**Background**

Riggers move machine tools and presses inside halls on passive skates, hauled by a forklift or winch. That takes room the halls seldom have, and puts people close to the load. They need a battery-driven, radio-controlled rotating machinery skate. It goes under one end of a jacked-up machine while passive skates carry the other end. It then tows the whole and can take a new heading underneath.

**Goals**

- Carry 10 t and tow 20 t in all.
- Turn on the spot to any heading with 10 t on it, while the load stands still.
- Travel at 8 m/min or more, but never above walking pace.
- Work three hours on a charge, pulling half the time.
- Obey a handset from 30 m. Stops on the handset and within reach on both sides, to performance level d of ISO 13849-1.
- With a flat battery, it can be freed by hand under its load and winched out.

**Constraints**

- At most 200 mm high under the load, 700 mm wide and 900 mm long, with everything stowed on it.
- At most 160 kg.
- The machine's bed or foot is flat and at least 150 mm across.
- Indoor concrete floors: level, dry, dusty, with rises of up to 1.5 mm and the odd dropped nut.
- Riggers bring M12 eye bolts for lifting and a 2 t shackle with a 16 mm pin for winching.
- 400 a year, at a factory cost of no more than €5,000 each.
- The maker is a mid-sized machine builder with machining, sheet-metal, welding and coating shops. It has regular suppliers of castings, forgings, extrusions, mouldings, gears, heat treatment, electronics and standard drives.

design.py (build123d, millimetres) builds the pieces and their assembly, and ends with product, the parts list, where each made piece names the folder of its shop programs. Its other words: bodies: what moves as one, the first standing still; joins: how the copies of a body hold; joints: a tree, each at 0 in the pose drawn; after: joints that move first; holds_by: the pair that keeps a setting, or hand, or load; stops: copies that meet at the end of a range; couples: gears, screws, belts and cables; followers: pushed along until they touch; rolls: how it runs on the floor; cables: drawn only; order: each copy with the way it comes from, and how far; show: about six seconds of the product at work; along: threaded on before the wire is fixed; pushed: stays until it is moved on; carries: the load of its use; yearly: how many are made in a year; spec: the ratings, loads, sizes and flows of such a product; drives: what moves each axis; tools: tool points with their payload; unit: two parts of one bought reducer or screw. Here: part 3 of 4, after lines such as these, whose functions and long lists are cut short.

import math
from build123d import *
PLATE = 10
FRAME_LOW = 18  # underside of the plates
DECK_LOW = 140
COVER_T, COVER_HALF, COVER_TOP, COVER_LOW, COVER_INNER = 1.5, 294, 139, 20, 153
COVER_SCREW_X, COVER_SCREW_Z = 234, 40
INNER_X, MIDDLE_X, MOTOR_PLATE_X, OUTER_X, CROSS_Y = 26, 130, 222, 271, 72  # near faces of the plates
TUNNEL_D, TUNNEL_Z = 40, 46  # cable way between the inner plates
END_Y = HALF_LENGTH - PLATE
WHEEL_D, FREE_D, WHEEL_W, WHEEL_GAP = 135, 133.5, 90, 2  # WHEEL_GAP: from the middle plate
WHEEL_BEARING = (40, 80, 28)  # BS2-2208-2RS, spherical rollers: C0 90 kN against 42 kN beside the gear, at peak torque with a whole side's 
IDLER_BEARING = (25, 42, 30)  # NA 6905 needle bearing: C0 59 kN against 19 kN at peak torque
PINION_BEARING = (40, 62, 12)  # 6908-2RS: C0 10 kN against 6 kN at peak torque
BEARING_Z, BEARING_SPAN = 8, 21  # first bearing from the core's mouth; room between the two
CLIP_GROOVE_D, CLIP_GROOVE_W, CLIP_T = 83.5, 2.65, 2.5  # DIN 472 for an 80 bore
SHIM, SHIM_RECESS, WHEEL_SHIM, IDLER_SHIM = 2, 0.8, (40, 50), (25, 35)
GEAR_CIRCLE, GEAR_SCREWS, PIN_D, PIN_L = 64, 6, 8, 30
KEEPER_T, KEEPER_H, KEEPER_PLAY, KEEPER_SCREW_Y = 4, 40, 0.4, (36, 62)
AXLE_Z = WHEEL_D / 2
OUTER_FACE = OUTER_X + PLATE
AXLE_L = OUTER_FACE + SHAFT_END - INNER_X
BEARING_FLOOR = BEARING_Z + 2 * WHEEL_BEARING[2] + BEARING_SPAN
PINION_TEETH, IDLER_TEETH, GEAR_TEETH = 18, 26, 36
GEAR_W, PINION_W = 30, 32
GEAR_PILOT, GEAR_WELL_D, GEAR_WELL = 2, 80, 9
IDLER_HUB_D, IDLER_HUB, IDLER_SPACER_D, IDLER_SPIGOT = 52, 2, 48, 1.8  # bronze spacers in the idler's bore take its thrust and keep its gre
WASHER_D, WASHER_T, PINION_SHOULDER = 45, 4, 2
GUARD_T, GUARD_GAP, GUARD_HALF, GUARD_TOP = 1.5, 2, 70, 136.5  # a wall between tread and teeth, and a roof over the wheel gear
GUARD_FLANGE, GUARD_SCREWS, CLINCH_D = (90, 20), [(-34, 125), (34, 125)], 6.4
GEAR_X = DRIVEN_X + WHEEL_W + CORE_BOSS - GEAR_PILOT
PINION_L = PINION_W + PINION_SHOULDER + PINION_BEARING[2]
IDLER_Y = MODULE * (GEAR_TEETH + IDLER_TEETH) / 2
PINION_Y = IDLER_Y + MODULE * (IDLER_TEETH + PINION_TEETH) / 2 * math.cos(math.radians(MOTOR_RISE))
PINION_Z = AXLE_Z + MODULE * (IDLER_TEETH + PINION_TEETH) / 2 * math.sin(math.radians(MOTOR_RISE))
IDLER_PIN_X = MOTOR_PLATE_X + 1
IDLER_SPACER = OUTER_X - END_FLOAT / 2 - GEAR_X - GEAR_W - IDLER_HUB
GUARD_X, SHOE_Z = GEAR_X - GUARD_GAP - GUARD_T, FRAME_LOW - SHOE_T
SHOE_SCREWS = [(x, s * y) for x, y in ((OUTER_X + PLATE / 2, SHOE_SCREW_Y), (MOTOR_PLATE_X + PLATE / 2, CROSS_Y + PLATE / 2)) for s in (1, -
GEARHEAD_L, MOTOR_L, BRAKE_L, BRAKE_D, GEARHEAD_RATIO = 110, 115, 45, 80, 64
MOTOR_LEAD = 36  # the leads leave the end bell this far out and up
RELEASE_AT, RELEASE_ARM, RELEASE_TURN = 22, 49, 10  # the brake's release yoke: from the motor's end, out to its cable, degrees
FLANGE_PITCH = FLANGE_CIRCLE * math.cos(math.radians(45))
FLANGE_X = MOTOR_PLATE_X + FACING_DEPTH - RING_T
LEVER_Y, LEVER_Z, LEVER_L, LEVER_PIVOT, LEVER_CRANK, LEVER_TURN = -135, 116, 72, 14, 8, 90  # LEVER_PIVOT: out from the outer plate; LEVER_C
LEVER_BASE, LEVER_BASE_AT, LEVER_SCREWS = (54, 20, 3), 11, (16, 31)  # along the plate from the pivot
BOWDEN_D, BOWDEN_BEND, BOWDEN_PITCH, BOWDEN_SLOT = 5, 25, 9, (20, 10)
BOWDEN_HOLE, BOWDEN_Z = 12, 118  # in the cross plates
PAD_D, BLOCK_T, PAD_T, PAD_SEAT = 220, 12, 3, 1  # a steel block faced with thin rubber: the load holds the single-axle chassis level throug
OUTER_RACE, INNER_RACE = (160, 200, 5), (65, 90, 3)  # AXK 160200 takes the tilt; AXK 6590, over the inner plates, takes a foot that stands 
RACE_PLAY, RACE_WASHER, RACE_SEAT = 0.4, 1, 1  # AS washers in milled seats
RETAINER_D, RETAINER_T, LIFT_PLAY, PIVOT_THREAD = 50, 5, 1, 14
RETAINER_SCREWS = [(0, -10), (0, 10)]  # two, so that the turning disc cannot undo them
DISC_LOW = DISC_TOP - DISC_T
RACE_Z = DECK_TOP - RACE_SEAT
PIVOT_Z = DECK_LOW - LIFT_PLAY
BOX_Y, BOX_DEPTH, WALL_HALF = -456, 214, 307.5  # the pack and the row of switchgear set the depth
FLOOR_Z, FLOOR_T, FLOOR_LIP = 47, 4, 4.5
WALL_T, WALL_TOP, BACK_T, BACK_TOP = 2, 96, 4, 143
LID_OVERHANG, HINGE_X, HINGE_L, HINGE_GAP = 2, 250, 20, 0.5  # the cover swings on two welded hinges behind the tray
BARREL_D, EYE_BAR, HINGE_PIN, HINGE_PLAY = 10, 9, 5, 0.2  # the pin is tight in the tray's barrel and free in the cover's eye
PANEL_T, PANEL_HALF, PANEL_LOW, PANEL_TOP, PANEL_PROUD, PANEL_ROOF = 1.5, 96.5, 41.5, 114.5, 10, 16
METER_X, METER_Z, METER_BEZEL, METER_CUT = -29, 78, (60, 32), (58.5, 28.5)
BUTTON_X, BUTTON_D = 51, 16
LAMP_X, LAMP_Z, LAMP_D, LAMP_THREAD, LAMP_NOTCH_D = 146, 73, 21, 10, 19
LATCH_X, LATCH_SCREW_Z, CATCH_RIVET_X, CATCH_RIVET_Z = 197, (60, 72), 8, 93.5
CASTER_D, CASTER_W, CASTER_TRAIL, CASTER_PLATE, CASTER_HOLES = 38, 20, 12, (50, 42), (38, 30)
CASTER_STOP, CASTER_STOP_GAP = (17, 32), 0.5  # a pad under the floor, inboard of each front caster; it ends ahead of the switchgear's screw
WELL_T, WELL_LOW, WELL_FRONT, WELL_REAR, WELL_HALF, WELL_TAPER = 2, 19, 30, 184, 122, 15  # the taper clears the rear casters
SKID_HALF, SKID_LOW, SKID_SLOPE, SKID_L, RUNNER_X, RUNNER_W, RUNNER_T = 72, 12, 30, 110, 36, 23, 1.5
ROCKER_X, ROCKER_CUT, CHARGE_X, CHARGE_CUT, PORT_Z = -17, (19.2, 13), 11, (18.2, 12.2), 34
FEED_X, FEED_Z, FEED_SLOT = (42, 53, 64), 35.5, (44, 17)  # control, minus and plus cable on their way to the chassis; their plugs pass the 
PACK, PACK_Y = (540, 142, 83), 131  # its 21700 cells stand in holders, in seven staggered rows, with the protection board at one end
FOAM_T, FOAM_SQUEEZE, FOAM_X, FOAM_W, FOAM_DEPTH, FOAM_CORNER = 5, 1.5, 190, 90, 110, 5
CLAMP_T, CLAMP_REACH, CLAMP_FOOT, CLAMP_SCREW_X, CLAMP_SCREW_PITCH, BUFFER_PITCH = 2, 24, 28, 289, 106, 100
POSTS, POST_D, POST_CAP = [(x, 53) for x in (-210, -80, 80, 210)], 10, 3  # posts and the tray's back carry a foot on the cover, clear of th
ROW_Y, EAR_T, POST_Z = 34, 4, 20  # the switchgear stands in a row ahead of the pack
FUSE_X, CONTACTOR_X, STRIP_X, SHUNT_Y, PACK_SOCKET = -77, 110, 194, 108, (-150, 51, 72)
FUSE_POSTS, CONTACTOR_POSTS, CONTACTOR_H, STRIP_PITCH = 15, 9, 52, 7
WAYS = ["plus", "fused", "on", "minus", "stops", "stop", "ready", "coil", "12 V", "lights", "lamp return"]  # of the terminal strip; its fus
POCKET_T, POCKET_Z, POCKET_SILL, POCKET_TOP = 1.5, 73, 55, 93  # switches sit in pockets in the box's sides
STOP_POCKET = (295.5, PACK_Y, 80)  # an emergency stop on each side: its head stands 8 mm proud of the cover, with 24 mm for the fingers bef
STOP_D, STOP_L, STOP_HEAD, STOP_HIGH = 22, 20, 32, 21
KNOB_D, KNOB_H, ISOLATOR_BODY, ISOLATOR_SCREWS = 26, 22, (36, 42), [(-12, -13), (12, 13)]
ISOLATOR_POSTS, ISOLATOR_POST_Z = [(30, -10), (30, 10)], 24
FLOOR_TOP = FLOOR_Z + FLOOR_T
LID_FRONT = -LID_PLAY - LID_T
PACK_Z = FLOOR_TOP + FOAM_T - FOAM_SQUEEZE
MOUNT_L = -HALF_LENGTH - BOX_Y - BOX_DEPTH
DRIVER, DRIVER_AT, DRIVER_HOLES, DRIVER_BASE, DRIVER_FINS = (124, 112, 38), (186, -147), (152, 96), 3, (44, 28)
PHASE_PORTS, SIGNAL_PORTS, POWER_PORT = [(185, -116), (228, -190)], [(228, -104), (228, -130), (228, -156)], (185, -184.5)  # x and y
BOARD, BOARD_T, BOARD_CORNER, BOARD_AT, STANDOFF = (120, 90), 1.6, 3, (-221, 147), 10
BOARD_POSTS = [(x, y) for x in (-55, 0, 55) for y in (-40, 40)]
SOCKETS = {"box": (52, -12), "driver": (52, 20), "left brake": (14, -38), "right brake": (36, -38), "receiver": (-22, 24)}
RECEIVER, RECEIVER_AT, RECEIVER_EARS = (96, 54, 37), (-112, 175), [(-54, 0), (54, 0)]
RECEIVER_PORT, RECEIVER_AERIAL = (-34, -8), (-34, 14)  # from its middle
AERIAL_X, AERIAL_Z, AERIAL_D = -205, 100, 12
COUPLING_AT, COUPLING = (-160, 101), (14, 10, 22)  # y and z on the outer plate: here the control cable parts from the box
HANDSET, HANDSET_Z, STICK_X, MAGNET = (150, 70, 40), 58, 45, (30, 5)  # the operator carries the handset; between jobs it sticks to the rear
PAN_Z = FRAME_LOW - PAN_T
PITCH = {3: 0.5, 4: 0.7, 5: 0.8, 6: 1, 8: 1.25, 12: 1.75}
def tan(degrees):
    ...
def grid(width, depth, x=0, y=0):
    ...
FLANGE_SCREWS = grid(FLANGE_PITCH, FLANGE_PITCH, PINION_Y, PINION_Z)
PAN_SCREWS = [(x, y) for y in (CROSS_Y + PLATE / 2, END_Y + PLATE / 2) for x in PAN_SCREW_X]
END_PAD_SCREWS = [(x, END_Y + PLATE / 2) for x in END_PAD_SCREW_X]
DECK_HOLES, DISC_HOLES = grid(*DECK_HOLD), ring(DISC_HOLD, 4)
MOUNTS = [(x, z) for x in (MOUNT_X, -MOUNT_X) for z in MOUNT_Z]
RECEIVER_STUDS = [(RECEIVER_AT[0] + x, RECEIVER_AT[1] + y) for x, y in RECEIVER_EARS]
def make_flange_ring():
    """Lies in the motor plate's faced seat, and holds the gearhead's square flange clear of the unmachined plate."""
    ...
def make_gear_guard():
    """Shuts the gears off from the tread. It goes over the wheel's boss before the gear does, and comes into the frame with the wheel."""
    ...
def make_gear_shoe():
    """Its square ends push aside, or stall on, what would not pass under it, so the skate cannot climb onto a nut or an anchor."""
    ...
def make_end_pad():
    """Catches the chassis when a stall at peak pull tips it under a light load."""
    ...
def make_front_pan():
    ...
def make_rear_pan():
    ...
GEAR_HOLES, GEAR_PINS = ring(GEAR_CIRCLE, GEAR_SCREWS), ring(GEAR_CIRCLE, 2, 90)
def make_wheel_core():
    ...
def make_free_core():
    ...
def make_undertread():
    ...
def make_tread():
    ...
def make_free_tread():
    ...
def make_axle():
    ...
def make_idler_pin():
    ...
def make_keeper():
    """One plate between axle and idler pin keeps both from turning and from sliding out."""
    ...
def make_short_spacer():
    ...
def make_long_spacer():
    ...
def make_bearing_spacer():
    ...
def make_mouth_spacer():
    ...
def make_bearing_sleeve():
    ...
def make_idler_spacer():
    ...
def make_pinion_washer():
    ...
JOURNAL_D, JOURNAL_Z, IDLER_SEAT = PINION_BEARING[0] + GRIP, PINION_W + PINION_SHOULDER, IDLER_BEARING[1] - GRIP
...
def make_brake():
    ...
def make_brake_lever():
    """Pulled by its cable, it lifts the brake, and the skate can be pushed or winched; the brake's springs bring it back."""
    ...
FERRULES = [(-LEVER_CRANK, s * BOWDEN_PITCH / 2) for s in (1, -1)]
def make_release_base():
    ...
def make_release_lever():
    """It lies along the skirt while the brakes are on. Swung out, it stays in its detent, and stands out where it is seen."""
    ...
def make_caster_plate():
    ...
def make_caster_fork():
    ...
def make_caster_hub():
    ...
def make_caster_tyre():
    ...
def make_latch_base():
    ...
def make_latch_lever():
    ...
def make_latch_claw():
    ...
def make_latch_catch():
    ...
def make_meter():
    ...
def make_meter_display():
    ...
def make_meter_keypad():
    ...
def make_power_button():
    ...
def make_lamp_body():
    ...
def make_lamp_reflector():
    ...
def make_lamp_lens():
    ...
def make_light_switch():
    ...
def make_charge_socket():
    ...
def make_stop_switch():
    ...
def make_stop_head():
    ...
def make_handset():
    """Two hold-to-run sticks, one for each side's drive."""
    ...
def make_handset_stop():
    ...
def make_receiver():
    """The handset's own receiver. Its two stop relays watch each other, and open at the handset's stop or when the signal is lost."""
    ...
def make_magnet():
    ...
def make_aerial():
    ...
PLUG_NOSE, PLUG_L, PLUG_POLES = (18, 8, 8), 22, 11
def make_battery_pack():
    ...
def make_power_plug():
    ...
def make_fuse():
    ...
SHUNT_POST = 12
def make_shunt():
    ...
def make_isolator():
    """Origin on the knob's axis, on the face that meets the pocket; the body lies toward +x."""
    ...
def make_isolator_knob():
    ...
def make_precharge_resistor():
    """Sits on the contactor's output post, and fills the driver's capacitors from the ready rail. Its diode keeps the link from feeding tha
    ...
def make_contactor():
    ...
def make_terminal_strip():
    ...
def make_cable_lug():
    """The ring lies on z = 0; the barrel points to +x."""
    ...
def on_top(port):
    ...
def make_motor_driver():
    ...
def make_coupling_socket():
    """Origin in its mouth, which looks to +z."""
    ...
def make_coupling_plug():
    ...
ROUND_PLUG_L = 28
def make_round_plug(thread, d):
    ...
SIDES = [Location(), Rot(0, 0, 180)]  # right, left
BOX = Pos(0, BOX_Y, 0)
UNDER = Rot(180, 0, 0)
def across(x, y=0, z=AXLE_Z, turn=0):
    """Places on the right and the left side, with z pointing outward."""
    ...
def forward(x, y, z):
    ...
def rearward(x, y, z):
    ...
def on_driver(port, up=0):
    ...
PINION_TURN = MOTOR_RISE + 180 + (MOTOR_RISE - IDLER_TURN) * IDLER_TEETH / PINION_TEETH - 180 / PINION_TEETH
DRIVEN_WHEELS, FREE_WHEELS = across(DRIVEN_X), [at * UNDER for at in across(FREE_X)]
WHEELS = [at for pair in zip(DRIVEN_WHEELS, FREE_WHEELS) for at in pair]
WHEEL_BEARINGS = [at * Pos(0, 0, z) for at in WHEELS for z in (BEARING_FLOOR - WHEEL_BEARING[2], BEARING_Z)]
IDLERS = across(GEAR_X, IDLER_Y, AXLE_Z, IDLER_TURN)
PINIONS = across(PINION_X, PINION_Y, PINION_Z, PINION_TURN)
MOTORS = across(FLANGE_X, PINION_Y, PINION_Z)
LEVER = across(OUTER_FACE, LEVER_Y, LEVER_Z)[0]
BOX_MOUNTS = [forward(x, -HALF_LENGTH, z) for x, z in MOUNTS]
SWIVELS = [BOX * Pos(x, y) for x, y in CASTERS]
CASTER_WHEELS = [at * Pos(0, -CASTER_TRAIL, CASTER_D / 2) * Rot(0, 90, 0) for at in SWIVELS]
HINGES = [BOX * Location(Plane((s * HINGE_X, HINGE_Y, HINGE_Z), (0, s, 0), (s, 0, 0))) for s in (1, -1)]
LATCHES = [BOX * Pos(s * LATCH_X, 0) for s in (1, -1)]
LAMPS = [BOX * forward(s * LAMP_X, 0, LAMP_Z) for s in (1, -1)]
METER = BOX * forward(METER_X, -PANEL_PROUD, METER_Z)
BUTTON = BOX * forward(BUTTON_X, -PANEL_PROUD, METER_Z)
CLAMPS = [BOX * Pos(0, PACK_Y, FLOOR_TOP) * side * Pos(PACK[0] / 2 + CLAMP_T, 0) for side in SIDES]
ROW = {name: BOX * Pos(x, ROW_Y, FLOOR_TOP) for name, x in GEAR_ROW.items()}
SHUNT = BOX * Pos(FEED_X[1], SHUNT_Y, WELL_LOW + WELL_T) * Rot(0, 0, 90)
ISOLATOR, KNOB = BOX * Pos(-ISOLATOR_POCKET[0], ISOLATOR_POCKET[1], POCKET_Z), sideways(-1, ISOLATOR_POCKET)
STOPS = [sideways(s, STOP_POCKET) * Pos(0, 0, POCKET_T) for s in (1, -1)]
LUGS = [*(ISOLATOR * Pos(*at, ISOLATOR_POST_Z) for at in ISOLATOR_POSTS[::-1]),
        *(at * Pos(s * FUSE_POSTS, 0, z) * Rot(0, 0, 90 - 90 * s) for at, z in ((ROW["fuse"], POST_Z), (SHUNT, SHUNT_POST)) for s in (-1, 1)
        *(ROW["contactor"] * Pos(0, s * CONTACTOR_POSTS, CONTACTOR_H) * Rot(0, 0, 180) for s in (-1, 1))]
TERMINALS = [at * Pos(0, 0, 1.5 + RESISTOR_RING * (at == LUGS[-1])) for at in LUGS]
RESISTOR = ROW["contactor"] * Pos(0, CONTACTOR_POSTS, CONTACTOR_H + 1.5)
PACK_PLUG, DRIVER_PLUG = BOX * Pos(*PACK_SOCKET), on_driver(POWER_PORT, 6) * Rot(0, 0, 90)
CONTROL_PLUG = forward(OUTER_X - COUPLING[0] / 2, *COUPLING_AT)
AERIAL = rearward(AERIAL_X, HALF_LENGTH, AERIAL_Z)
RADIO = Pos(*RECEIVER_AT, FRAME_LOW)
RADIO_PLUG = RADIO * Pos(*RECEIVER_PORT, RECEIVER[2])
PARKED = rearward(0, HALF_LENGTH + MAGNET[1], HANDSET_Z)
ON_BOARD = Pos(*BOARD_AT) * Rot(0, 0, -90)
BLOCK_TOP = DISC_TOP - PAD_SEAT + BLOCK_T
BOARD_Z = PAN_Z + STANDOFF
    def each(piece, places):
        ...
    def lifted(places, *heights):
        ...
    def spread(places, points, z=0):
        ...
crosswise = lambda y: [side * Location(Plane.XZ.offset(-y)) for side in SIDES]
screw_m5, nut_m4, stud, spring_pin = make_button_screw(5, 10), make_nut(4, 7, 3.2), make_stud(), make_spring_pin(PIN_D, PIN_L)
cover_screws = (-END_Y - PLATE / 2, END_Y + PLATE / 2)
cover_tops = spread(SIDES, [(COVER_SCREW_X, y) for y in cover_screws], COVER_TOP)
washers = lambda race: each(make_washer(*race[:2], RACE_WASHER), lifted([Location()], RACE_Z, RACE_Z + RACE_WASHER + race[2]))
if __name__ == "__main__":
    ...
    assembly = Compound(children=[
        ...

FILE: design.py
        *each(make_washer(5.3, 10, 1), cover_tops),  # Cover washer
        *each(make_pan_screw(5, 12), lifted(cover_tops, 1)),  # Cover screw
        *each(screw_m5, spread(across(COVER_HALF, 0, COVER_SCREW_Z), [(y, 0) for y in cover_screws])),  # Skirt screw
        *each(make_gear_guard(), SIDES),  # Gear guard

        *each(make_clinch_nut(), [at * UNDER for at in spread(across(OUTER_X - GUARD_T, 0, 0), GUARD_SCREWS)]),  # Guard nut
        *each(make_button_screw(5, 16), spread(across(OUTER_FACE, 0, 0), GUARD_SCREWS)),  # Guard screw
        *each(make_gear_shoe(), lifted(SIDES, SHOE_Z)),  # Gear shoe
        *each(make_countersunk_screw(6, 25), [at * UNDER for at in spread(SIDES, SHOE_SCREWS, SHOE_Z)]),  # Shoe screw
        Pos(0, 0, PAN_Z) * make_rear_pan(),  # Rear pan-1
        SIDES[1] * Pos(0, 0, PAN_Z) * make_front_pan(),  # Front pan-1
        *each(screw_m5, [at * UNDER for at in spread(SIDES, PAN_SCREWS, PAN_Z)]),  # Pan screw
        *each(make_end_pad(), spread(SIDES, [(0, END_Y + PLATE / 2)], SHOE_Z)),  # End pad
        *each(make_countersunk_screw(6, 25), [at * UNDER for at in spread(SIDES, END_PAD_SCREWS, SHOE_Z)]),  # Pad screw

        *each(make_wheel_core(), DRIVEN_WHEELS),  # Wheel core
        *each(make_free_core(), FREE_WHEELS),  # Free core
        *each(make_undertread(), WHEELS),  # Undertread
        *each(make_tread(), DRIVEN_WHEELS),  # Tread
        *each(make_free_tread(), FREE_WHEELS),  # Free tread
        *each(make_outer_ring(WHEEL_BEARING, 50), WHEEL_BEARINGS),  # Wheel bearing outer ring
        *each(make_inner_ring(WHEEL_BEARING, 50), WHEEL_BEARINGS),  # Wheel bearing inner ring
        *each(make_bearing_sleeve(), lifted(WHEELS, BEARING_Z + WHEEL_BEARING[2])),  # Bearing sleeve
        *each(make_bearing_spacer(), lifted(WHEELS, BEARING_Z + WHEEL_BEARING[2])),  # Bearing spacer
        *each(make_circlip(), lifted(WHEELS, BEARING_Z - CLIP_T)),  # Circlip
        *each(make_mouth_spacer(), lifted(WHEELS, -WHEEL_GAP)),  # Mouth spacer
        *each(make_shim(WHEEL_SHIM), lifted(WHEELS, BEARING_Z - SHIM)),  # Wheel shim
        *each(make_short_spacer(), lifted(FREE_WHEELS, BEARING_FLOOR)),  # Short spacer
        *each(make_long_spacer(), lifted(DRIVEN_WHEELS, BEARING_FLOOR)),  # Long spacer
        *each(make_axle(), across(INNER_X)),  # Axle
        *each(make_wheel_gear(), across(GEAR_X)),  # Wheel gear
        *each(spring_pin, spread(across(GEAR_X), GEAR_PINS, GEAR_W - GEAR_WELL - PIN_L)),  # Gear pin
        *each(make_cap_screw(8, 30), spread(across(GEAR_X), GEAR_HOLES, GEAR_W - GEAR_WELL)),  # Gear screw

        *each(make_idler(), IDLERS),  # Idler
        *each(make_needle_ring(), IDLERS),  # Idler bearing outer ring
        *each(make_inner_ring(IDLER_BEARING, NEEDLE_RACE, groove=False), IDLERS),  # Idler bearing inner ring
        *each(make_idler_spacer(), [at * end * Pos(0, 0, -IDLER_HUB - IDLER_SPACER) for at in IDLERS for end in (Location(), Pos(0, 0, GEAR_W) * UNDER)]),  # Idler spacer
        *each(make_shim(IDLER_SHIM), lifted(IDLERS, SHIM_RECESS - SHIM - IDLER_HUB - IDLER_SPACER)),  # Idler shim
        *each(make_idler_pin(), across(IDLER_PIN_X, IDLER_Y, AXLE_Z, 180)),  # Idler pin
        *each(make_keeper(), across(OUTER_FACE)),  # Keeper
        *each(make_button_screw(8, 12), spread(across(OUTER_FACE + KEEPER_T), [(y, 0) for y in KEEPER_SCREW_Y])),  # Keeper screw

        *each(make_gearhead(), MOTORS),  # Gearhead
        *each(make_output_shaft(), across(FLANGE_X, PINION_Y, PINION_Z, PINION_TURN)),  # Output shaft
        *each(make_motor_housing(), MOTORS),  # Motor housing
        *each(make_stator(), MOTORS),  # Stator
        *each(make_rotor(), MOTORS),  # Rotor
        *each(make_brake(), MOTORS),  # Brake
        *each(make_brake_lever(), MOTORS),  # Brake lever
        *each(make_flange_ring(), MOTORS),  # Flange ring
        *each(make_countersunk_screw(8, 25), spread(across(MOTOR_PLATE_X + PLATE, 0, 0), FLANGE_SCREWS)),  # Motor screw
        *each(make_pinion(), PINIONS),  # Pinion
        *each(make_outer_ring(PINION_BEARING, 47), lifted(PINIONS, JOURNAL_Z)),  # Pinion bearing outer ring
        *each(make_inner_ring(PINION_BEARING, 47), lifted(PINIONS, JOURNAL_Z)),  # Pinion bearing inner ring
        *each(make_pinion_washer(), lifted(PINIONS, PINION_L)),  # Pinion washer
        *each(make_bolt(8, 20, 13, 5.3), lifted(PINIONS, PINION_L + WASHER_T)),  # Pinion bolt
        LEVER * make_release_base(),  # Release base-1
        LEVER * make_release_lever(),  # Release lever-1
        *each(screw_m5, spread([LEVER], [(u, 0) for u in LEVER_SCREWS], LEVER_BASE[2])),  # Release screw

        Pos(0, 0, DECK_LOW) * make_pivot_bush(),  # Pivot bush-1
        *washers(OUTER_RACE),  # Thrust washer
        Pos(0, 0, RACE_Z + RACE_WASHER) * make_thrust_cage(OUTER_RACE, 48),  # Thrust cage-1
        *washers(INNER_RACE),  # Centre thrust washer
        Pos(0, 0, RACE_Z + RACE_WASHER) * make_thrust_cage(INNER_RACE, 36),  # Centre thrust cage-1
        Pos(0, 0, DISC_LOW) * make_load_disc(),  # Load disc-1
        Pos(0, 0, PIVOT_Z) * make_centre_pin(),  # Centre pin-1
        Pos(0, 0, BLOCK_TOP - BLOCK_T) * make_load_block(),  # Load block-1
        *each(make_countersunk_screw(8, 20), spread([Location()], DISC_HOLES, BLOCK_TOP)),  # Block screw
        Pos(0, 0, BLOCK_TOP) * make_load_pad(),  # Load pad-1
        Pos(0, 0, PIVOT_Z - RETAINER_T) * make_retainer(),  # Retainer-1
        *each(make_cap_screw(8, 16), spread([Pos(0, 0, PIVOT_Z - RETAINER_T) * UNDER], RETAINER_SCREWS)),  # Retainer screw

        Pos(*DRIVER_AT, FRAME_LOW) * make_motor_driver(),  # Motor driver-1
        *each(stud, spread([Pos(*DRIVER_AT)], grid(*DRIVER_HOLES), PAN_Z)),  # Driver stud
        *each(nut_m4, [at * Rot(0, 0, 90) for at in spread([Pos(*DRIVER_AT)], grid(*DRIVER_HOLES), FRAME_LOW + DRIVER_BASE)]),  # Driver nut
        *each(make_round_plug(18, 22), map(on_driver, PHASE_PORTS)),  # Phase plug
        *each(make_round_plug(12, 15), [*map(on_driver, SIGNAL_PORTS), RADIO_PLUG]),  # Signal plug
        *each(make_power_plug(), [PACK_PLUG, DRIVER_PLUG]),  # Power plug
        CONTROL_PLUG * make_coupling_socket(),  # Control socket-1
        CONTROL_PLUG * make_coupling_plug(),  # Control plug-1
        ON_BOARD * Pos(0, 0, BOARD_Z) * make_control_board(),  # Control board-1
        *each(make_standoff(), spread([ON_BOARD], BOARD_POSTS, PAN_Z)),  # Standoff
        *each(make_pan_screw(3, 6), spread([ON_BOARD], BOARD_POSTS, BOARD_Z + BOARD_T)),  # Board screw
        RADIO * make_receiver(),  # Receiver-1
        *each(stud, spread([Location()], RECEIVER_STUDS, PAN_Z)),  # Receiver stud
        *each(nut_m4, [at * Rot(0, 0, 90) for at in spread([RADIO], RECEIVER_EARS, EAR_T)]),  # Receiver nut
        PARKED * make_handset(),  # Handset-1
        PARKED * Pos(0, 0, HANDSET[2]) * make_handset_stop(),  # Handset stop-1
        *each(make_magnet(), spread([PARKED], [(x, -MAGNET[0] / 2) for x in (-STICK_X, STICK_X)], -MAGNET[1])),  # Handset magnet
        AERIAL * make_aerial(),  # Aerial-1
        AERIAL * Pos(0, 0, -PLATE - 6) * make_nut(AERIAL_D, 18, 6),  # Aerial nut-1
        *each(make_grommet(TUNNEL_D, 32, PLATE), [at * Pos(0, TUNNEL_Z) for at in crosswise(CROSS_Y + PLATE)]),  # Tunnel grommet
        forward(FEED_X[1], -END_Y, FEED_Z) * make_cable_entry(PLATE),  # Cable entry-1
        *each(make_mount_stud(), BOX_MOUNTS),  # Mount stud
        *each(make_mount_rubber(), BOX_MOUNTS),  # Mount rubber
        *each(make_mount_nut(), BOX_MOUNTS),  # Mount nut
        *each(make_button_screw(8, 12), [BOX * forward(x, BOX_DEPTH - BACK_T, z) for x, z in MOUNTS]),  # Mount screw

        BOX * Pos(0, 0, FLOOR_Z) * make_tray_floor(),  # Tray floor-1
        BOX * make_tray_wall(),  # Tray wall-1
        BOX * forward(0, BOX_DEPTH, 0) * make_tray_back(),  # Tray back-1
        KNOB * make_isolator_pocket(),  # Isolator pocket-1
        *each(make_stop_pocket(), lifted(STOPS, -POCKET_T)),  # Stop pocket
        *each(make_cover_post(), spread([BOX], POSTS, FLOOR_TOP)),  # Cover post
        BOX * Pos(0, -PANEL_PROUD) * make_centre_panel(),  # Centre panel-1
        BOX * make_well(),  # Well-1
        BOX * Pos(0, WELL_FRONT + 2 * WELL_T + SKID_L / 2, SKID_LOW) * make_skid(),  # Skid-1
        *each(make_runner(), [BOX * Pos(s * RUNNER_X, WELL_FRONT + 2 * WELL_T + SKID_L / 2, SKID_LOW - RUNNER_T) for s in (1, -1)]),  # Runner
        BOX * make_box_cover(),  # Box cover-1
        *each(make_hinge_eye(), HINGES),  # Hinge eye
        *each(make_hinge_barrel(), lifted(HINGES, HINGE_L + HINGE_GAP)),  # Hinge barrel
        *each(make_spring_pin(HINGE_PIN, 2 * HINGE_L), lifted(HINGES, HINGE_GAP)),  # Hinge pin
        *each(make_caster_stop(), [at * Pos(s * ((CASTER_PLATE[0] + CASTER_STOP[0]) / 2 + CASTER_STOP_GAP), (CASTER_STOP[1] - CASTER_PLATE[1]) / 2, FLOOR_Z - FLOOR_T) for at, s in zip(SWIVELS, (-1, 1))]),  # Caster stop
        *each(make_caster_plate(), SWIVELS),  # Caster plate
        *each(make_caster_fork(), SWIVELS),  # Caster fork
        *each(make_caster_hub(), CASTER_WHEELS),  # Caster hub
        *each(make_caster_tyre(), CASTER_WHEELS),  # Caster tyre
        *each(make_cap_screw(4, 6), [at * UNDER for at in spread([BOX], CASTER_SCREWS, FLOOR_Z - 2)]),  # Caster screw
        *each(make_latch_base(), LATCHES),  # Latch base
        *each(make_latch_lever(), LATCHES),  # Latch lever
        *each(make_latch_claw(), LATCHES),  # Latch claw
        *each(make_latch_catch(), LATCHES),  # Latch catch
        *each(make_pan_screw(4, 6), [at * rearward(0, WALL_T, z) for at in LATCHES for z in LATCH_SCREW_Z]),  # Latch screw
        *each(make_rivet(), [at * forward(s * CATCH_RIVET_X, LID_FRONT - 1.5, CATCH_RIVET_Z) for at in LATCHES for s in (1, -1)]),  # Catch rivet
        *each(make_lamp_body(), LAMPS),  # Lamp body
        *each(make_lamp_reflector(), LAMPS),  # Lamp reflector
        *each(make_lamp_lens(), LAMPS),  # Lamp lens
        *each(make_nut(LAMP_THREAD, 14, 5), lifted(LAMPS, -WALL_T - 5)),  # Lamp nut
        METER * make_meter(),  # Meter-1
        METER * make_meter_display(),  # Meter display-1
        METER * make_meter_keypad(),  # Meter keypad-1
        BUTTON * make_power_button(),  # Power button-1
        BUTTON * Pos(0, 0, -PANEL_T - 3) * make_nut(BUTTON_D, 19, 3),  # Button nut-1
        BOX * forward(ROCKER_X, WELL_FRONT, PORT_Z) * make_light_switch(),  # Light switch-1
        BOX * forward(CHARGE_X, WELL_FRONT, PORT_Z) * make_charge_socket(),  # Charge socket-1
        BOX * forward(FEED_X[1], WELL_REAR, FEED_Z) * make_cable_entry(WELL_T),  # Well grommet-1
        *each(make_stop_switch(), STOPS),  # Stop switch
        *each(make_stop_head(), STOPS),  # Stop head
        *each(make_nut(STOP_D, 27, 6), lifted(STOPS, -POCKET_T - 6)),  # Stop nut

        *each(make_foam_pad(), [BOX * Pos(s * FOAM_X, PACK_Y, FLOOR_TOP) for s in (1, -1)]),  # Foam pad
        BOX * Pos(0, PACK_Y, PACK_Z) * make_battery_pack(),  # Battery pack-1
        *each(make_pack_clamp(), CLAMPS),  # Pack clamp
        *each(make_cap_screw(4, 6), spread([BOX], CLAMP_SCREWS, FLOOR_TOP + CLAMP_T)),  # Clamp screw
        *each(make_buffer(12, 5), [at * UNDER for at in spread(CLAMPS, [(-CLAMP_REACH / 2 - 2, s * BUFFER_PITCH / 2) for s in (1, -1)], PACK_Z + PACK[2] + CLAMP_T - FLOOR_TOP)]),  # Buffer
        *each(make_buffer(POST_D, POST_CAP), [at * UNDER for at in spread([BOX], POSTS, FLOOR_TOP + POST_L)]),  # Cover stop
        ROW["fuse"] * make_fuse(),  # Main fuse-1
        ISOLATOR * make_isolator(),  # Isolator-1
        KNOB * make_isolator_knob(),  # Isolator knob-1
        *each(make_pan_screw(4, 8), spread([KNOB], ISOLATOR_SCREWS, POCKET_T)),  # Isolator screw
        ROW["contactor"] * make_contactor(),  # Contactor-1
        ROW["strip"] * make_terminal_strip(),  # Terminal strip-1
        *each(make_cap_screw(4, 8), spread([BOX], SWITCHGEAR_SCREWS, FLOOR_TOP + EAR_T)),  # Switchgear screw
        SHUNT * make_shunt(),  # Shunt-1
        *each(stud, spread([BOX], SHUNT_STUDS, WELL_LOW)),  # Shunt stud
        *each(nut_m4, spread([BOX], SHUNT_STUDS, WELL_LOW + WELL_T + EAR_T)),  # Shunt nut
        *each(make_cable_lug(), LUGS),  # Cable lug
        RESISTOR * make_precharge_resistor(),  # Precharge resistor-1
        *each(make_washer(5.3, 10, 0.5), TERMINALS),  # Terminal washer
        *each(make_button_screw(5, 8), lifted(TERMINALS, 0.5)),  # Terminal screw
    ])


# ---------------------------------------------------------------- Product

YELLOW, GREY, BLACK = "#f7b500 paint", "#9b9da1 paint", "#1d1d1f paint"
RED, LIGHT = "red rubber", "grey rubber"
S355, DC01, S235 = "structural steel S355", "steel DC01", "mild steel S235"
GEARMOTOR = "brushless gear motor 48 V 750 W 3000 rpm with 104 mm planetary gearbox 64:1 (190 N m rated, 380 peak, splined shaft), Hall sensors, thermistor and 48 V spring brake with cable release and release switch"
CASTER, LATCH, LAMP = "swivel castor 38 x 20 polyurethane, 40 kg", "draw latch 28 x 68 with catch plate", "LED lamp 12 V 1.5 W, M10 stem"
GAUGE, MUSHROOM = "battery meter 8-80 V 0.1 W with LCD, snap-in", "emergency stop switch 22 mm, short body, latching, 60 V 3 A"
MOUNT = "rubber-metal mount 30 x 20, M8 stud and M8 thread"
ISOLATING, REMOTE = "battery isolator switch 60 V 100 A, rotary, panel mounting", "radio remote control 433 MHz with two joysticks and emergency stop"
RELEASE = "brake release lever with detent and two Bowden cables, 9 mm stroke"
WHEEL_RACE, IDLER_RACE, PINION_RACE = "sealed spherical roller bearing BS2-2208-2RS, 40 x 80 x 28", "needle roller bearing NA 6905, 25 x 42 x 30", "ball bearing 6908-2RS, 40 x 62 x 12"
X, Y, Z, DOWN, AHEAD = [1, 0, 0], [0, 1, 0], [0, 0, 1], [0, 0, -1], [0, -1, 0]
HANDS = [("right", 1), ("left", -1)]
RATIO = GEARHEAD_RATIO * GEAR_TEETH / PINION_TEETH


def made(material, finish, *names):
    return {name: {"folder": name.lower().replace(" ", "_"), "material": material, "finish": finish} for name in names}


def standard(size, *names, **words):
    return {name: {"bought": size, **words} for name in names}


def unit(name, material, finish, grams, *threads, **words):
    return {"bought": name, "material": material, "finish": finish, "grams": grams, **({"threads": list(threads)} if threads else {}), **words}


def thread(male, d, start, end, at=(0, 0), pitch=None):
    return {"male": male, "d": d, "pitch": pitch or PITCH[d], "from": [*at, start], "to": [*at, end]}


def terminals(high, *places):
    return [thread(False, 5, high, high - 8, at) for at in places]


def port(d, at):
    return thread(True, d, DRIVER[2], DRIVER[2] + 8, on_top(at), 1)


def some(name, count, batch=0):
    """The batch-th run of count copies of a piece."""
    return [f"{name}-{batch * count + k + 1}" for k in range(count)]


def joined(how, firsts, seconds):
    """Joins each of the firsts to its share of the seconds."""
    return [[a, seconds[k * len(seconds) // len(firsts)], how] for k, a in enumerate(firsts)]


def put(copies, way=None, travel=60, **words):
    return {"put": [copies] if isinstance(copies, str) else copies, **({"from": way, "travel": travel} if way else {}), **words}


def lead(d, *points, finish="black rubber", radius=None, ends=("chassis", "chassis")):
    """A cable through corner points, bent at a little over three diameters, or at the radius given. ends: the bodies that hold its first and last point."""
    points = [Vector(*p) for p in points]
    ways = [(b - a).normalized() for a, b in zip(points, points[1:])]
    through = [(ends[0], points[0], ways[0])]
    for corner, before, after in zip(points[1:], ways, ways[1:]):
        reach = (radius or 3.1 * d) * tan(before.get_angle(after) / 2)
        through += [("chassis", corner - before * reach, before), ("chassis", corner + after * reach, after)]
    through.append((ends[1], points[-1], ways[-1]))
    return {"d": d, "finish": finish, "through": [[body, [round(v, 2) for v in p], [round(v, 3) for v in way]] for body, p, way in through]}


def spot(place, x=0, y=0, z=0):
    return tuple((place * Pos(x, y, z)).position)

def box_cables():
    """Places are given from the tray's front wall."""
    here = lambda place, *at: spot(Pos(0, -BOX_Y) * place, *at)
    run = lambda d, *points, **words: lead(d, *((x, y + BOX_Y, z) for x, y, z in points), **words)
    way_x = lambda way: STRIP_X + (WAYS.index(way) - len(WAYS) // 2) * STRIP_PITCH
    down_to = lambda way, y, z: [(way_x(way), y, z), (way_x(way), y, FLOOR_TOP + POST_Z)]
    in_to = lambda way, y, z: [(way_x(way), y, z), (way_x(way), ROW_Y - 9, z)]
    tip = lambda end, n, count: (end[0], end[1], end[2] + 0.8 * (2 * n + 1 - count) * (1 if count < 3 else 0.6))

    def stripped(d, points, y, *ways, entry=down_to, **words):
        """A cable whose sheath ends by the terminal strip; each core goes on to a way of its own."""
        ends = [tip(points[-1], n, len(ways)) for n in range(len(ways))]
        return [run(d, *points, **words), *(run(1.4, end, *entry(way, y, end[2]), finish="blue rubber") for end, way in zip(ends, ways))]

    lug, meter = [here(at, 18, 0, 3.5) for at in LUGS], lambda x, y: here(METER, x, y, -20)
    plus, minus = (here(PACK_PLUG, s * PLUG_POLES / 2, 0, PLUG_L) for s in (-1, 1))
    control_x, minus_x, plus_x = FEED_X
    in_bay = lambda *points: [(x, y - BOX_Y, z) for x, y, z in points]
    feed = lambda x, pole: in_bay((x, pole[1], FEED_Z), (104, pole[1], FEED_Z), (104, pole[1], 104), (*pole[:2], 104), pole)
    coupling = spot(CONTROL_PLUG, z=COUPLING[2] / 2)
    to_coupling = in_bay((control_x, -169, FEED_Z), (92, -169, FEED_Z), (92, -169, 124), (130, -178, 124), (215, -178, 124), (coupling[0], -204, coupling[2]), coupling)
    stop = lambda s: [(s * x, STOP_POCKET[1] + y, z) for x, y, z in ((283, 0, POCKET_Z + 10.5), (283, 0, 101), (302.5, -12, 101))]  # along the wall, clear of the pack's clamp
    return [
        run(6.3, plus, (*plus[:2], 126), (-220, *lug[0][1:]), lug[0], finish=RED),  # pack to isolator, arched so that the plug can be drawn
        run(6.3, lug[1], (-200, *lug[1][1:]), (-128, *lug[2][1:]), lug[2], finish=RED),  # isolator to fuse
        run(6.3, lug[3], (-32, *lug[3][1:]), (0, *lug[6][1:]), lug[6], finish=RED),  # fuse to contactor
        run(6.3, lug[7], (plus_x, *lug[7][1:]), (plus_x, lug[7][1], FEED_Z), *feed(plus_x, spot(DRIVER_PLUG, -PLUG_POLES / 2, 0, PLUG_L)), finish=RED),  # contactor to driver
        run(6.3, minus, (*minus[:2], 120), (-110, 42, 120), (minus_x, 42, 120), (minus_x, 42, lug[4][2]), lug[4]),  # pack to shunt
        run(6.3, lug[5], (minus_x, 151, lug[5][2]), (minus_x, 171, FEED_Z), *feed(minus_x, spot(DRIVER_PLUG, PLUG_POLES / 2, 0, PLUG_L))),  # shunt to driver
        run(4, (CHARGE_X, 40, PORT_Z), (CHARGE_X, 54, PORT_Z), (CHARGE_X, 54, 64), (-40, 44.5, 64), (-110, 44.5, 64), (PACK_SOCKET[0] + 14, 49, 64)),  # charge socket to pack
        run(3, meter(-1, -10), (-30, 55, 68), (-30, 55, 44), (-30, SHUNT_Y, 44), (minus_x, SHUNT_Y, 44), here(SHUNT, 0, 0, SHUNT_POST - 1)),  # meter to shunt
        run(2.5, here(TERMINALS[6], 0, 0, 3.3), (CONTACTOR_X, lug[6][1], 122), *down_to("plus", 27, 122), finish=RED),  # control supply, to the strip's 3 A fuse
        run(2.5, here(LUGS[5], 0, -5.5, -3), (68, 123, 30), (70, 42, 26), (70, 39, 56), (85, 12, 62), *in_to("minus", 12, 62)),  # control return
        *stripped(3, [meter(12, 7), (-17, 20, 85), (-17, 20, 128), (150, 20, 128)], 31, "on", "minus"),  # meter's supply
        *stripped(3, [(CONTACTOR_X + 18.5, ROW_Y, 85), (150, ROW_Y, 85)], ROW_Y, "ready", "coil"),  # contactor coil
        run(2, here(RESISTOR, 24.5, -4.5, 4.5), *down_to("ready", 38.5, here(RESISTOR, 0, 0, 4.5)[2]), finish=RED),  # precharge
        *stripped(3, [here(BUTTON, 0, 0, -26), (BUTTON_X, 26, METER_Z), (BUTTON_X, 26, 99), (85, 10, 93), (140, 10, 93)], 28, "fused", "on"),  # power button
        *stripped(3, [(ROCKER_X, 43, PORT_Z), (ROCKER_X, 53, PORT_Z), (ROCKER_X, 53, 57), (ROCKER_X, 17, 57), (150, 9, 57)], 14, "12 V", "lights", entry=in_to),  # light switch
        *stripped(3, [here(LAMPS[0], 0, 0, -14), (LAMP_X, 24, LAMP_Z), (LAMP_X, 24, 102), (160, 24, 102)], 36, "lights", "lamp return"),  # right lamp
        *stripped(3, [here(LAMPS[1], 0, 0, -14), (-LAMP_X, 24, LAMP_Z), (-LAMP_X, 24, 135), (160, 24, 135)], 38.5, "lights", "lamp return"),  # left lamp
        *stripped(3, [*stop(1), (302.5, 32, 101), (245, 32, 112)], 32, "stops", "stop"),  # right emergency stop
        *stripped(3, [*stop(-1), (-302.5, 35, 101), (-275, 35, 139), (150, 35, 139)], 35, "on", "stops"),  # left emergency stop
        *stripped(6.5, [*to_coupling[::-1], (control_x, 51, FEED_Z), (control_x, 51, 131), (72, 41, 131), (150, 41, 131)], 41,
                  "on", "minus", "stop", "ready", "coil", "12 V", "lamp return", finish=LIGHT),  # coupling to strip
    ]


def chassis_cables():
    onto = lambda name, z: [spot(ON_BOARD, *SOCKETS[name], h) for h in (z, BOARD_Z + BOARD_T)]
    into = lambda port, z: [(*port, z), spot(on_driver(port, ROUND_PLUG_L))]
    phase, hall = ([spot(at, x, MOTOR_LEAD, MOTOR_END - 10) for at in MOTORS] for x in (MOTOR_LEAD, -MOTOR_LEAD))
    brake, coupling = [spot(at, -20, 10, MOTOR_END - BRAKE_L - 6) for at in MOTORS], spot(CONTROL_PLUG, z=-COUPLING[2])
    whip = spot(RADIO, *RECEIVER_AERIAL, RECEIVER[2] + 8)
    return [
        lead(6.5, coupling, (coupling[0], -92, coupling[2]), (215, -92, 116), (60, -92, 116), (60, -92, 38), (2, -92, 38), (-2, 93, 38), (-110, 93, 38), (-165, 93, 72), *onto("box", 72), finish=LIGHT),  # coupling to board
        lead(10, phase[0], (-95, *phase[0][1:]), (-95, 116, 47), (-4, 116, 47), (4, -116, 47), (84, -116, 47), (84, -116, 118), *into(PHASE_PORTS[0], 118), finish="orange rubber"),  # right motor
        lead(10, phase[1], (140, *phase[1][1:]), *into(PHASE_PORTS[1], 118), finish="orange rubber"),  # left motor
        lead(5, hall[0], (-40, *hall[0][1:]), (-40, 101, 55), (-4, 101, 55), (4, -101, 55), (70, -101, 55), (70, -101, 104), *into(SIGNAL_PORTS[0], 104)),  # right Hall sensors and thermistor
        lead(5, hall[1], (30, *hall[1][1:]), (60, -131, 112), *into(SIGNAL_PORTS[1], 112)),  # left Hall sensors and thermistor
        lead(4.5, *into(SIGNAL_PORTS[2], 100)[::-1], (160, -143, 100), (96, -143, 100), (96, -143, 28), (0, -103, 28), (0, -84, 32.6), (0, 84, 32.6), (0, 103, 28), (-120, 103, 28), (-165, 103, 62), *onto("driver", 62), finish=LIGHT),  # driver to board
        lead(3.5, brake[0], (-110, *brake[0][1:]), *onto("right brake", brake[0][2])),  # right brake
        lead(3.5, brake[1], (67, *brake[1][1:]), (67, -106, 68), (0, -96, 59.6), (0, 96, 59.6), (-60, 93, 64), (-130, 131, 80), *onto("left brake", 80)),  # left brake
        lead(5, spot(RADIO_PLUG, z=ROUND_PLUG_L), spot(RADIO_PLUG, z=46), *onto("receiver", spot(RADIO_PLUG, z=46)[2]), finish=LIGHT),  # receiver to board
        lead(3, spot(AERIAL, z=-20), (AERIAL_X, whip[1], AERIAL_Z), (*whip[:2], AERIAL_Z), whip),  # aerial
    ]


def release_cables():
    """From the release lever to each brake's yoke."""
    yoke = [spot(at, 0, RELEASE_ARM, MOTOR_END - RELEASE_AT - 5) for at in MOTORS]
    leave = lambda k: [spot(LEVER, *FERRULES[k], z) for z in (LEVER_PIVOT, -36)]
    bowden = lambda k, *points: lead(BOWDEN_D, *leave(k), *points, yoke[k], radius=BOWDEN_BEND, ends=("release lever", f"{HANDS[k][0]} brake lever"))
    return [bowden(0, (200, -135, 129), (110, -112, 129), (50, -101, 127), (0, -101, BOWDEN_Z), (0, 100, BOWDEN_Z), (-105, 100, yoke[0][2]), (-105, *yoke[0][1:])),
            bowden(1, (85, *yoke[1][1:]))]


def wheel(n):
    return [CORES[n], TREADS[n], *(f"{name}-{n + 1}" for name in ("Undertread", "Bearing sleeve", "Circlip")), *some("Wheel bearing outer ring", 2, n)]


def wheel_steps(n, way):
    deep, near = ([f"Wheel bearing {race} ring-{2 * n + k}" for race in ("outer", "inner")] for k in (1, 2))
    sleeve, spacer, clip, shim, mouth = (f"{name}-{n + 1}" for name in ("Bearing sleeve", "Bearing spacer", "Circlip", "Wheel shim", "Mouth spacer"))
    return [put(CORES[n]), put(f"Undertread-{n + 1}", in_place="poured"), put(TREADS[n], in_place="poured"), put(deep, way, 100), put(sleeve, way, 70), put(spacer, way, 70), put(near, way, 40), put(clip, way, 20),
            {"group": f"mouth {n + 1}", "steps": [put(mouth), put(shim, [-v for v in way], 10)]}, put(f"@mouth {n + 1}", way, 20)]


def drive_steps(k):
    (hand, s), one = HANDS[k], lambda name: f"{name}-{k + 1}"
    out, inward, spacers = [s, 0, 0], [-s, 0, 0], some("Idler spacer", 2, k)
    rings = lambda name: [one(f"{name} bearing {race} ring") for race in ("outer", "inner")]
    return [
        {"group": f"{hand} gearmotor", "steps": [put([one(name) for name in ("Gearhead", "Output shaft", "Motor housing", "Stator", "Rotor", "Brake", "Brake lever")]), put(one("Flange ring"), out, 70)]},
        put(f"@{hand} gearmotor", path=[[-s * 62, 0, 0], [0, 0, -140]]), put(some("Motor screw", 4, k), out, 90),
        {"group": f"{hand} guard", "steps": [put(one("Gear guard")), put(some("Guard nut", 2, k), path=[[-s * 5, 0, 0], [0, 0, -130]])]},
        {"group": f"{hand} driven wheel", "steps": [*wheel_steps(2 * k, inward), put(f"@{hand} guard", out, 20), put(one("Wheel gear"), out, 50), put(some("Gear pin", 2, k), out),
                                                    put(some("Gear screw", GEAR_SCREWS, k), out), put(one("Long spacer"), out)]},
        {"group": f"{hand} free wheel", "steps": [*wheel_steps(2 * k + 1, out), put(one("Short spacer"), inward, 20)]},
        put(f"@{hand} driven wheel", DOWN, 150), put(f"@{hand} free wheel", DOWN, 150), put(one("Axle"), out, AXLE_L + 30), put(some("Guard screw", 2, k), out, 30),
        {"group": f"{hand} idler", "steps": [put(one("Idler")), put(rings("Idler"), out, 40), put(spacers[0], inward, 20), put(spacers[1], out, 20), put(one("Idler shim"), inward, 10)]},
        put(f"@{hand} idler", path=[[0, s * 7, 0], [0, 0, -130]]), put(one("Idler pin"), out, 100), put(one("Keeper"), DOWN, 110), put(some("Keeper screw", 2, k), out),
        {"group": f"{hand} pinion", "steps": [put(one("Pinion")), put(rings("Pinion"), out, 30)]}, put(f"@{hand} pinion", out, 80), put(one("Pinion washer"), out, 50), put(one("Pinion bolt"), out, 60),
        put(one("Gear shoe"), DOWN, 30), put(some("Shoe screw", 4, k), DOWN, 40)]


def box_steps():
    caster = lambda n: [f"Caster {name}-{n}" for name in ("plate", "fork", "hub", "tyre")]
    return {"group": "box", "steps": [
        put("Tray floor-1"), put("Tray back-1", Z, 100), put("Tray wall-1", Z, 100), put("Centre panel-1", AHEAD), put(POCKETS, Z), put(some("Cover post", len(POSTS)), Z, 100), put(some("Caster stop", 2), DOWN),
        put(some("Hinge barrel", 2), Y, 20),
        {"group": "well", "steps": [put("Well-1"), put(some("Shunt stud", 2), DOWN, 20), put("Skid-1", DOWN, 30), put(some("Runner", 2), DOWN, 20)]}, put("@well", DOWN),
        *(put(caster(n + 1), DOWN) for n in range(4)), put(some("Caster screw", 16), DOWN),
        *(put([f"Latch {name}-{n}" for name in ("base", "lever", "claw")], AHEAD) for n in (1, 2)), put(some("Latch screw", 4), Y, 20),
        *(put([f"Lamp {name}-{n}" for name in ("body", "reflector", "lens")], AHEAD) for n in (1, 2)), put(some("Lamp nut", 2), Y, 20),
        put(["Meter-1", "Meter display-1", "Meter keypad-1"], AHEAD), put("Power button-1", AHEAD), put("Button nut-1", Y, 40),
        *(step for n, (_, s) in enumerate(HANDS, 1) for step in (put([f"Stop switch-{n}", f"Stop head-{n}"], [s, 0, 0], 50), put(f"Stop nut-{n}", path=[[-s * 24, 0, 0], [0, 0, 100]]))),
        put(["Isolator-1", "Isolator knob-1"], path=[[26, 0, 0], [0, 0, 100]]), put(some("Isolator screw", 2), [-1, 0, 0], 40),
        put(["Light switch-1", "Charge socket-1"], AHEAD, 70), put("Well grommet-1", Y, 20),
        put("Shunt-1", Z, 140), put(some("Shunt nut", 2), Z, 140), put(some("Foam pad", 2), Z, 120)]}


SWITCHGEAR, POCKETS = ["Main fuse-1", "Contactor-1", "Terminal strip-1"], ["Isolator pocket-1", *some("Stop pocket", 2)]
CORES, TREADS = ([f"{name}-{n}" for n in (1, 2) for name in pair] for pair in (("Wheel core", "Free core"), ("Tread", "Free tread")))
ENDS = ["Rear plate-1", "Front plate-1"]

product = {
    "name": "Electric rotating machinery skate, 10 t",
    "yearly": 400,
    "pieces": {
        **made(S355, YELLOW, "Deck", "Cross plate", "Inner plate", "Middle plate", "Motor plate", "Outer plate", "Rear plate", "Front plate", "Lifting boss"),
        **made(DC01, GREY, "Side cover"),
        **made(DC01, YELLOW, "Box cover"),
        **made(DC01, BLACK, "Rear pan", "Front pan", "Tray wall", "Centre panel", "Well", "Skid", "Runner", "Gear guard", "Isolator pocket", "Stop pocket"),
        **made(S235, BLACK, "Tray floor", "Tray back", "Caster stop", "Cover post", "Hinge barrel", "Load block"),
        **made(S235, YELLOW, "Hinge eye"),
        **made(DC01, "zinc steel", "Pack clamp", "Flange ring"),
        **made("wear steel 450 HB", BLACK, "Gear shoe"),
        **made(S355, BLACK, "End pad"),
        **made(S235, "zinc steel", "Keeper", "Retainer"),
        **made(S355, "steel", "Wheel core", "Free core"),
        **made("TPU", "#3a1c16 plastic", "Undertread", "Tread", "Free tread"),
        **made(S355, "blackened steel", "Bearing sleeve", "Bearing spacer", "Short spacer", "Long spacer", "Mouth spacer"),
        **made("alloy steel 42CrMo4", "steel", "Axle", "Idler pin", "Centre pin"),
        **made("case-hardening steel 16MnCr5", "steel", "Wheel gear", "Idler", "Pinion"),
        **made("steel C45", "zinc steel", "Pinion washer"),
        **made("steel C45", BLACK, "Load disc"),
        **made("phosphor bronze", "bronze", "Pivot bush", "Idler spacer"),
        **made("rubber NR", "black rubber", "Load pad"),
        **made("foam", "dark grey foam", "Foam pad"),
        **made("FR4", "green", "Control board"),
        **standard("ISO7380 M5x10", "Skirt screw", "Pan screw", "Release screw"),
        **standard("ISO7380 M5x16", "Guard screw"),
        **standard("CLINCH M5", "Guard nut"),
        **standard("ISO10642 M6x25", "Shoe screw", "Pad screw"),
        **standard("ISO7045 M5x12", "Cover screw"),
        **standard("ISO7089 M5", "Cover washer"),
        **standard("ISO7380 M8x12", "Mount screw", "Keeper screw"),
        **standard("ISO4762 M8x30", "Gear screw"),
        **standard("DIN137 M5", "Terminal washer"),
        **standard("ISO4762 M4x6", "Clamp screw"),
        **standard("ISO4762 M4x6", "Caster screw", finish="blackened steel"),
        **standard("ISO4762 M4x8", "Switchgear screw"),
        **standard("ISO10642 M8x25", "Motor screw"),
        **standard("ISO10642 M8x20", "Block screw"),
        **standard("ISO4017 M8x20", "Pinion bolt"),
        **standard("ISO4762 M8x16", "Retainer screw"),
        **standard("ISO7045 M3x6", "Board screw"),
        **standard("ISO7045 M4x6", "Latch screw"),
        **standard("ISO7045 M4x8", "Isolator screw"),
        **standard("ISO4032 M4", "Driver nut", "Receiver nut", "Shunt nut"),
        **standard("ISO7380 M5x8", "Terminal screw", finish="zinc steel"),
        **standard("ISO4035 M12", "Aerial nut"),
        **standard("STUD M4x10", "Driver stud", "Receiver stud", "Shunt stud"),
        **standard("STANDOFF M3x10", "Standoff"),
        **standard("RIVET 3x3", "Catch rivet", finish=YELLOW),
        **standard("FOOT 12x5", "Buffer"),
        **standard("FOOT 10x3", "Cover stop"),
        **standard("MAGNET 30x5", "Handset magnet"),
        "Wheel bearing outer ring": unit(WHEEL_RACE, "steel", "steel", 420),
        "Wheel bearing inner ring": unit(WHEEL_RACE, "steel", "steel", 150),
        "Idler bearing outer ring": unit(IDLER_RACE, "steel", "steel", 110),
        "Idler bearing inner ring": unit(IDLER_RACE, "steel", "steel", 50),
        "Pinion bearing outer ring": unit(PINION_RACE, "steel", "steel", 72),
        "Pinion bearing inner ring": unit(PINION_RACE, "steel", "steel", 40),
        "Thrust washer": unit("needle thrust bearing AXK 160200 with two AS 160200 washers", "steel", "steel", 89),
        "Thrust cage": unit("needle thrust bearing AXK 160200 with two AS 160200 washers", "steel", "steel", 250),
        "Centre thrust washer": unit("needle thrust bearing AXK 6590 with two AS 6590 washers", "steel", "steel", 24),
        "Centre thrust cage": unit("needle thrust bearing AXK 6590 with two AS 6590 washers", "steel", "steel", 40),
        "Circlip": unit("circlip DIN 472 80 x 2.5", "spring steel", "blackened steel", 22, flexible=True),
        "Gear pin": unit("spring pin ISO 8752 8 x 30", "spring steel", "blackened steel", 7),
        "Hinge pin": unit("spring pin ISO 8752 5 x 40", "stainless steel 304", "stainless steel", 4),
        "Wheel shim": unit("shim ring DIN 988 40 x 50 x 2", "steel", "steel", 11),
        "Idler shim": unit("shim ring DIN 988 25 x 35 x 2", "steel", "steel", 7),
        "Seal strip": unit("self-adhesive EPDM foam tape 10 x 1.5", "foam", "black foam", 1),
        "Gearhead": unit(GEARMOTOR, "aluminium", "silver paint", 4100, *(thread(False, 8, 0, -20, at) for at in grid(FLANGE_PITCH, FLANGE_PITCH))),
        "Output shaft": unit(GEARMOTOR, "steel", "steel", 700, thread(False, 8, SHAFT_TIP, SHAFT_TIP - 19)),
        "Motor housing": unit(GEARMOTOR, "aluminium", "black paint", 1100),
        "Stator": unit(GEARMOTOR, "copper", "copper", 1800),
        "Rotor": unit(GEARMOTOR, "steel", "steel", 1000),
        "Brake": unit(GEARMOTOR, "steel", "zinc steel", 1100),
        "Brake lever": unit(GEARMOTOR, "steel", "zinc steel", 35),
        "Release base": unit(RELEASE, "steel", "zinc steel", 50),
        "Release lever": unit(RELEASE, "steel", "#c0281e paint", 50),
        "Motor driver": unit("dual BLDC motor driver 48 V, 2 x 30 A, 60 A peak a channel, separate logic supply, Hall and thermistor inputs", "aluminium", "#2c3e66 paint", 1100,
                             *(port(18, at) for at in PHASE_PORTS), *(port(12, at) for at in SIGNAL_PORTS)),
        "Phase plug": unit("keyed plug M18, 3 poles, 60 A", "PA6", "black plastic", 30, thread(False, 18, 0, 8, pitch=1)),
        "Signal plug": unit("keyed plug M12, 8 poles", "PA6", "black plastic", 15, thread(False, 12, 0, 8, pitch=1)),
        "Power plug": unit("keyed battery plug XT90, 2 poles, 90 A", "PA6", "yellow plastic", 15),
        "Control socket": unit("keyed in-line socket, 7 poles, 9 A, on a self-adhesive clip", "PA6", "white plastic", 4),
        "Control plug": unit("keyed in-line plug, 7 poles, 9 A", "PA6", "white plastic", 3),
        "Handset": unit(REMOTE, "ABS", "#2a2a2c plastic", 340),
        "Handset stop": unit(REMOTE, "PA6", "red plastic", 10),
        "Receiver": unit("radio safety receiver 433 MHz, 12 V 1.5 W, paired with the handset: two monitored stop relays 60 V 2 A (PL d), RS-485", "PA6", "#2a2a2c plastic", 180,
                         thread(True, 12, RECEIVER[2], RECEIVER[2] + 8, RECEIVER_PORT, 1)),
        "Stop switch": unit(MUSHROOM, "PA6", "yellow plastic", 25, thread(True, STOP_D, 0, -STOP_L / 2, pitch=1.5)),
        "Stop head": unit(MUSHROOM, "PA6", "red plastic", 15),
        "Stop nut": unit("panel nut M22 x 1.5", "brass", "nickel", 12, thread(False, STOP_D, 0, 6, pitch=1.5)),
        "Aerial": unit("puck antenna 433 MHz, M12 stud", "ABS", "black plastic", 45, thread(True, AERIAL_D, 0, -20)),
        "Tunnel grommet": unit("rubber grommet 40 / 32 for 10 mm plate", "rubber", "black rubber", 9),
        "Cable entry": unit("split rubber grommet 44 x 17 with strain relief for three cables, for 10 mm plate", "rubber", "black rubber", 10),
        "Well grommet": unit("split rubber grommet 44 x 17 with strain relief for three cables, for 2 mm sheet", "rubber", "black rubber", 5),
        "Mount stud": unit(MOUNT, "steel", "zinc steel", 15, thread(True, 8, 0, -PLATE)),
        "Mount rubber": unit(MOUNT, "rubber NR", "black rubber", 10),
        "Mount nut": unit(MOUNT, "steel", "zinc steel", 18, thread(False, 8, MOUNT_L, MOUNT_L - 10)),
        "Caster plate": unit(CASTER, "steel", "blackened steel", 45),
        "Caster fork": unit(CASTER, "steel", "zinc steel", 38),
        "Caster hub": unit(CASTER, "PA6", "light grey plastic", 14),
        "Caster tyre": unit(CASTER, "TPU", "#e8822e plastic", 14),
        "Latch base": unit(LATCH, "steel", BLACK, 18, *({"male": False, "d": 4, "pitch": PITCH[4], "from": [0, 0, z], "to": [0, -4, z]} for z in LATCH_SCREW_Z)),
        "Latch lever": unit(LATCH, "steel", BLACK, 24),
        "Latch claw": unit(LATCH, "steel", BLACK, 18),
        "Latch catch": unit("catch plate 23 x 13 for a draw latch", "stainless steel 304", YELLOW, 5),
        "Lamp body": unit(LAMP, "aluminium", "black paint", 8, thread(True, LAMP_THREAD, 0, -14, pitch=1)),
        "Lamp reflector": unit(LAMP, "aluminium", "chrome", 3),
        "Lamp lens": unit(LAMP, "acrylic", "clear", 1),
        "Lamp nut": unit("panel nut M10 x 1", "brass", "nickel", 4, thread(False, LAMP_THREAD, 0, 5, pitch=1)),
        "Meter": unit(GAUGE, "ABS", "#252527 plastic", 22),
        "Meter display": unit(GAUGE, "glass", "#5a6b5e plastic", 2),
        "Meter keypad": unit(GAUGE, "PC", "#a9b8b4 plastic", 0.4),
        "Power button": unit("latching push button switch 16 mm, 60 V 3 A", "stainless steel 304", "stainless steel", 18, thread(True, BUTTON_D, 0, -18, pitch=1)),
        "Button nut": unit("panel nut M16 x 1", "brass", "nickel", 3, thread(False, BUTTON_D, 0, 3, pitch=1)),
        "Light switch": unit("rocker switch 21 x 15, 6 A, snap-in", "PA6", "black plastic", 5),
        "Charge socket": unit("keyed charge socket XT60, 54.6 V 12 A, snap-in, with dust cap", "PA6", "dark grey plastic", 8),
        "Battery pack": unit("lithium battery pack 13S12P 48 V 60 Ah with protection board (BMS), thermistor and fused charge port", "PVC", "#1f5fb0 plastic", 12600),
        "Main fuse": unit("fuse MIDI 80 A 58 V in its holder", "PA6", "#b02a20 plastic", 35, *terminals(POST_Z, (-FUSE_POSTS, 0), (FUSE_POSTS, 0))),
        "Isolator": unit(ISOLATING, "PA6", "black plastic", 100, *terminals(ISOLATOR_POST_Z, *ISOLATOR_POSTS),
                         *({"male": False, "d": 4, "pitch": PITCH[4], "from": [0, -u, v], "to": [10, -u, v]} for u, v in ISOLATOR_SCREWS)),
        "Isolator knob": unit(ISOLATING, "PA6", "#b02a20 plastic", 10),
        "Precharge resistor": unit("precharge resistor 330 ohm 10 W with blocking diode, M5 ring terminal and lead", "ceramic", "white plastic", 12),
        "Contactor": unit("DC contactor 100 A, coil 48 V 5 W", "PA6", "black plastic", 190, *terminals(CONTACTOR_H, (0, -CONTACTOR_POSTS), (0, CONTACTOR_POSTS))),
        "Terminal strip": unit("terminal strip, 11 ways, with a 3 A fuse", "PA6", "light grey plastic", 60),
        "Shunt": unit("current shunt 100 A 75 mV on its base", "brass", "brass", 55, *terminals(SHUNT_POST, (-FUSE_POSTS, 0), (FUSE_POSTS, 0))),
        "Cable lug": unit("ring terminal lug 10 mm2, M5", "copper", "tin", 4),
    },
    "bodies": {
        "chassis": ["Deck-1"],
        "turntable": ["Load disc-1", "Load block-1", *some("Block screw", 4), "Load pad-1", "Centre pin-1", "Retainer-1", *some("Retainer screw", 2), "Thrust washer-2", "Centre thrust washer-2"],
        **{f"{hand} wheel": [*wheel(2 * k), f"Wheel gear-{k + 1}", *some("Gear pin", 2, k), *some("Gear screw", GEAR_SCREWS, k)] for k, (hand, _) in enumerate(HANDS)},
        **{f"{hand} free wheel": wheel(2 * k + 1) for k, (hand, _) in enumerate(HANDS)},
        **{f"{hand} {body}": [f"{name}-{n}" for name in names] for n, (hand, _) in enumerate(HANDS, 1) for body, names in (
            ("idler", ("Idler", "Idler bearing outer ring")), ("pinion", ("Pinion", "Output shaft", "Pinion bearing inner ring", "Pinion washer", "Pinion bolt")),
            ("rotor", ("Rotor",)), ("brake lever", ("Brake lever",)), ("latch lever", ("Latch lever",)), ("latch claw", ("Latch claw",)))},
        "release lever": ["Release lever-1"],
        "isolator knob": ["Isolator knob-1"],
        "cover": ["Box cover-1", *some("Hinge eye", 2), *some("Latch catch", 2), *some("Catch rivet", 4)],
        **{f"fork {n}": [f"Caster fork-{n}"] for n in (1, 2, 3, 4)},
        **{f"caster wheel {n}": [f"Caster hub-{n}", f"Caster tyre-{n}"] for n in (1, 2, 3, 4)},
    },
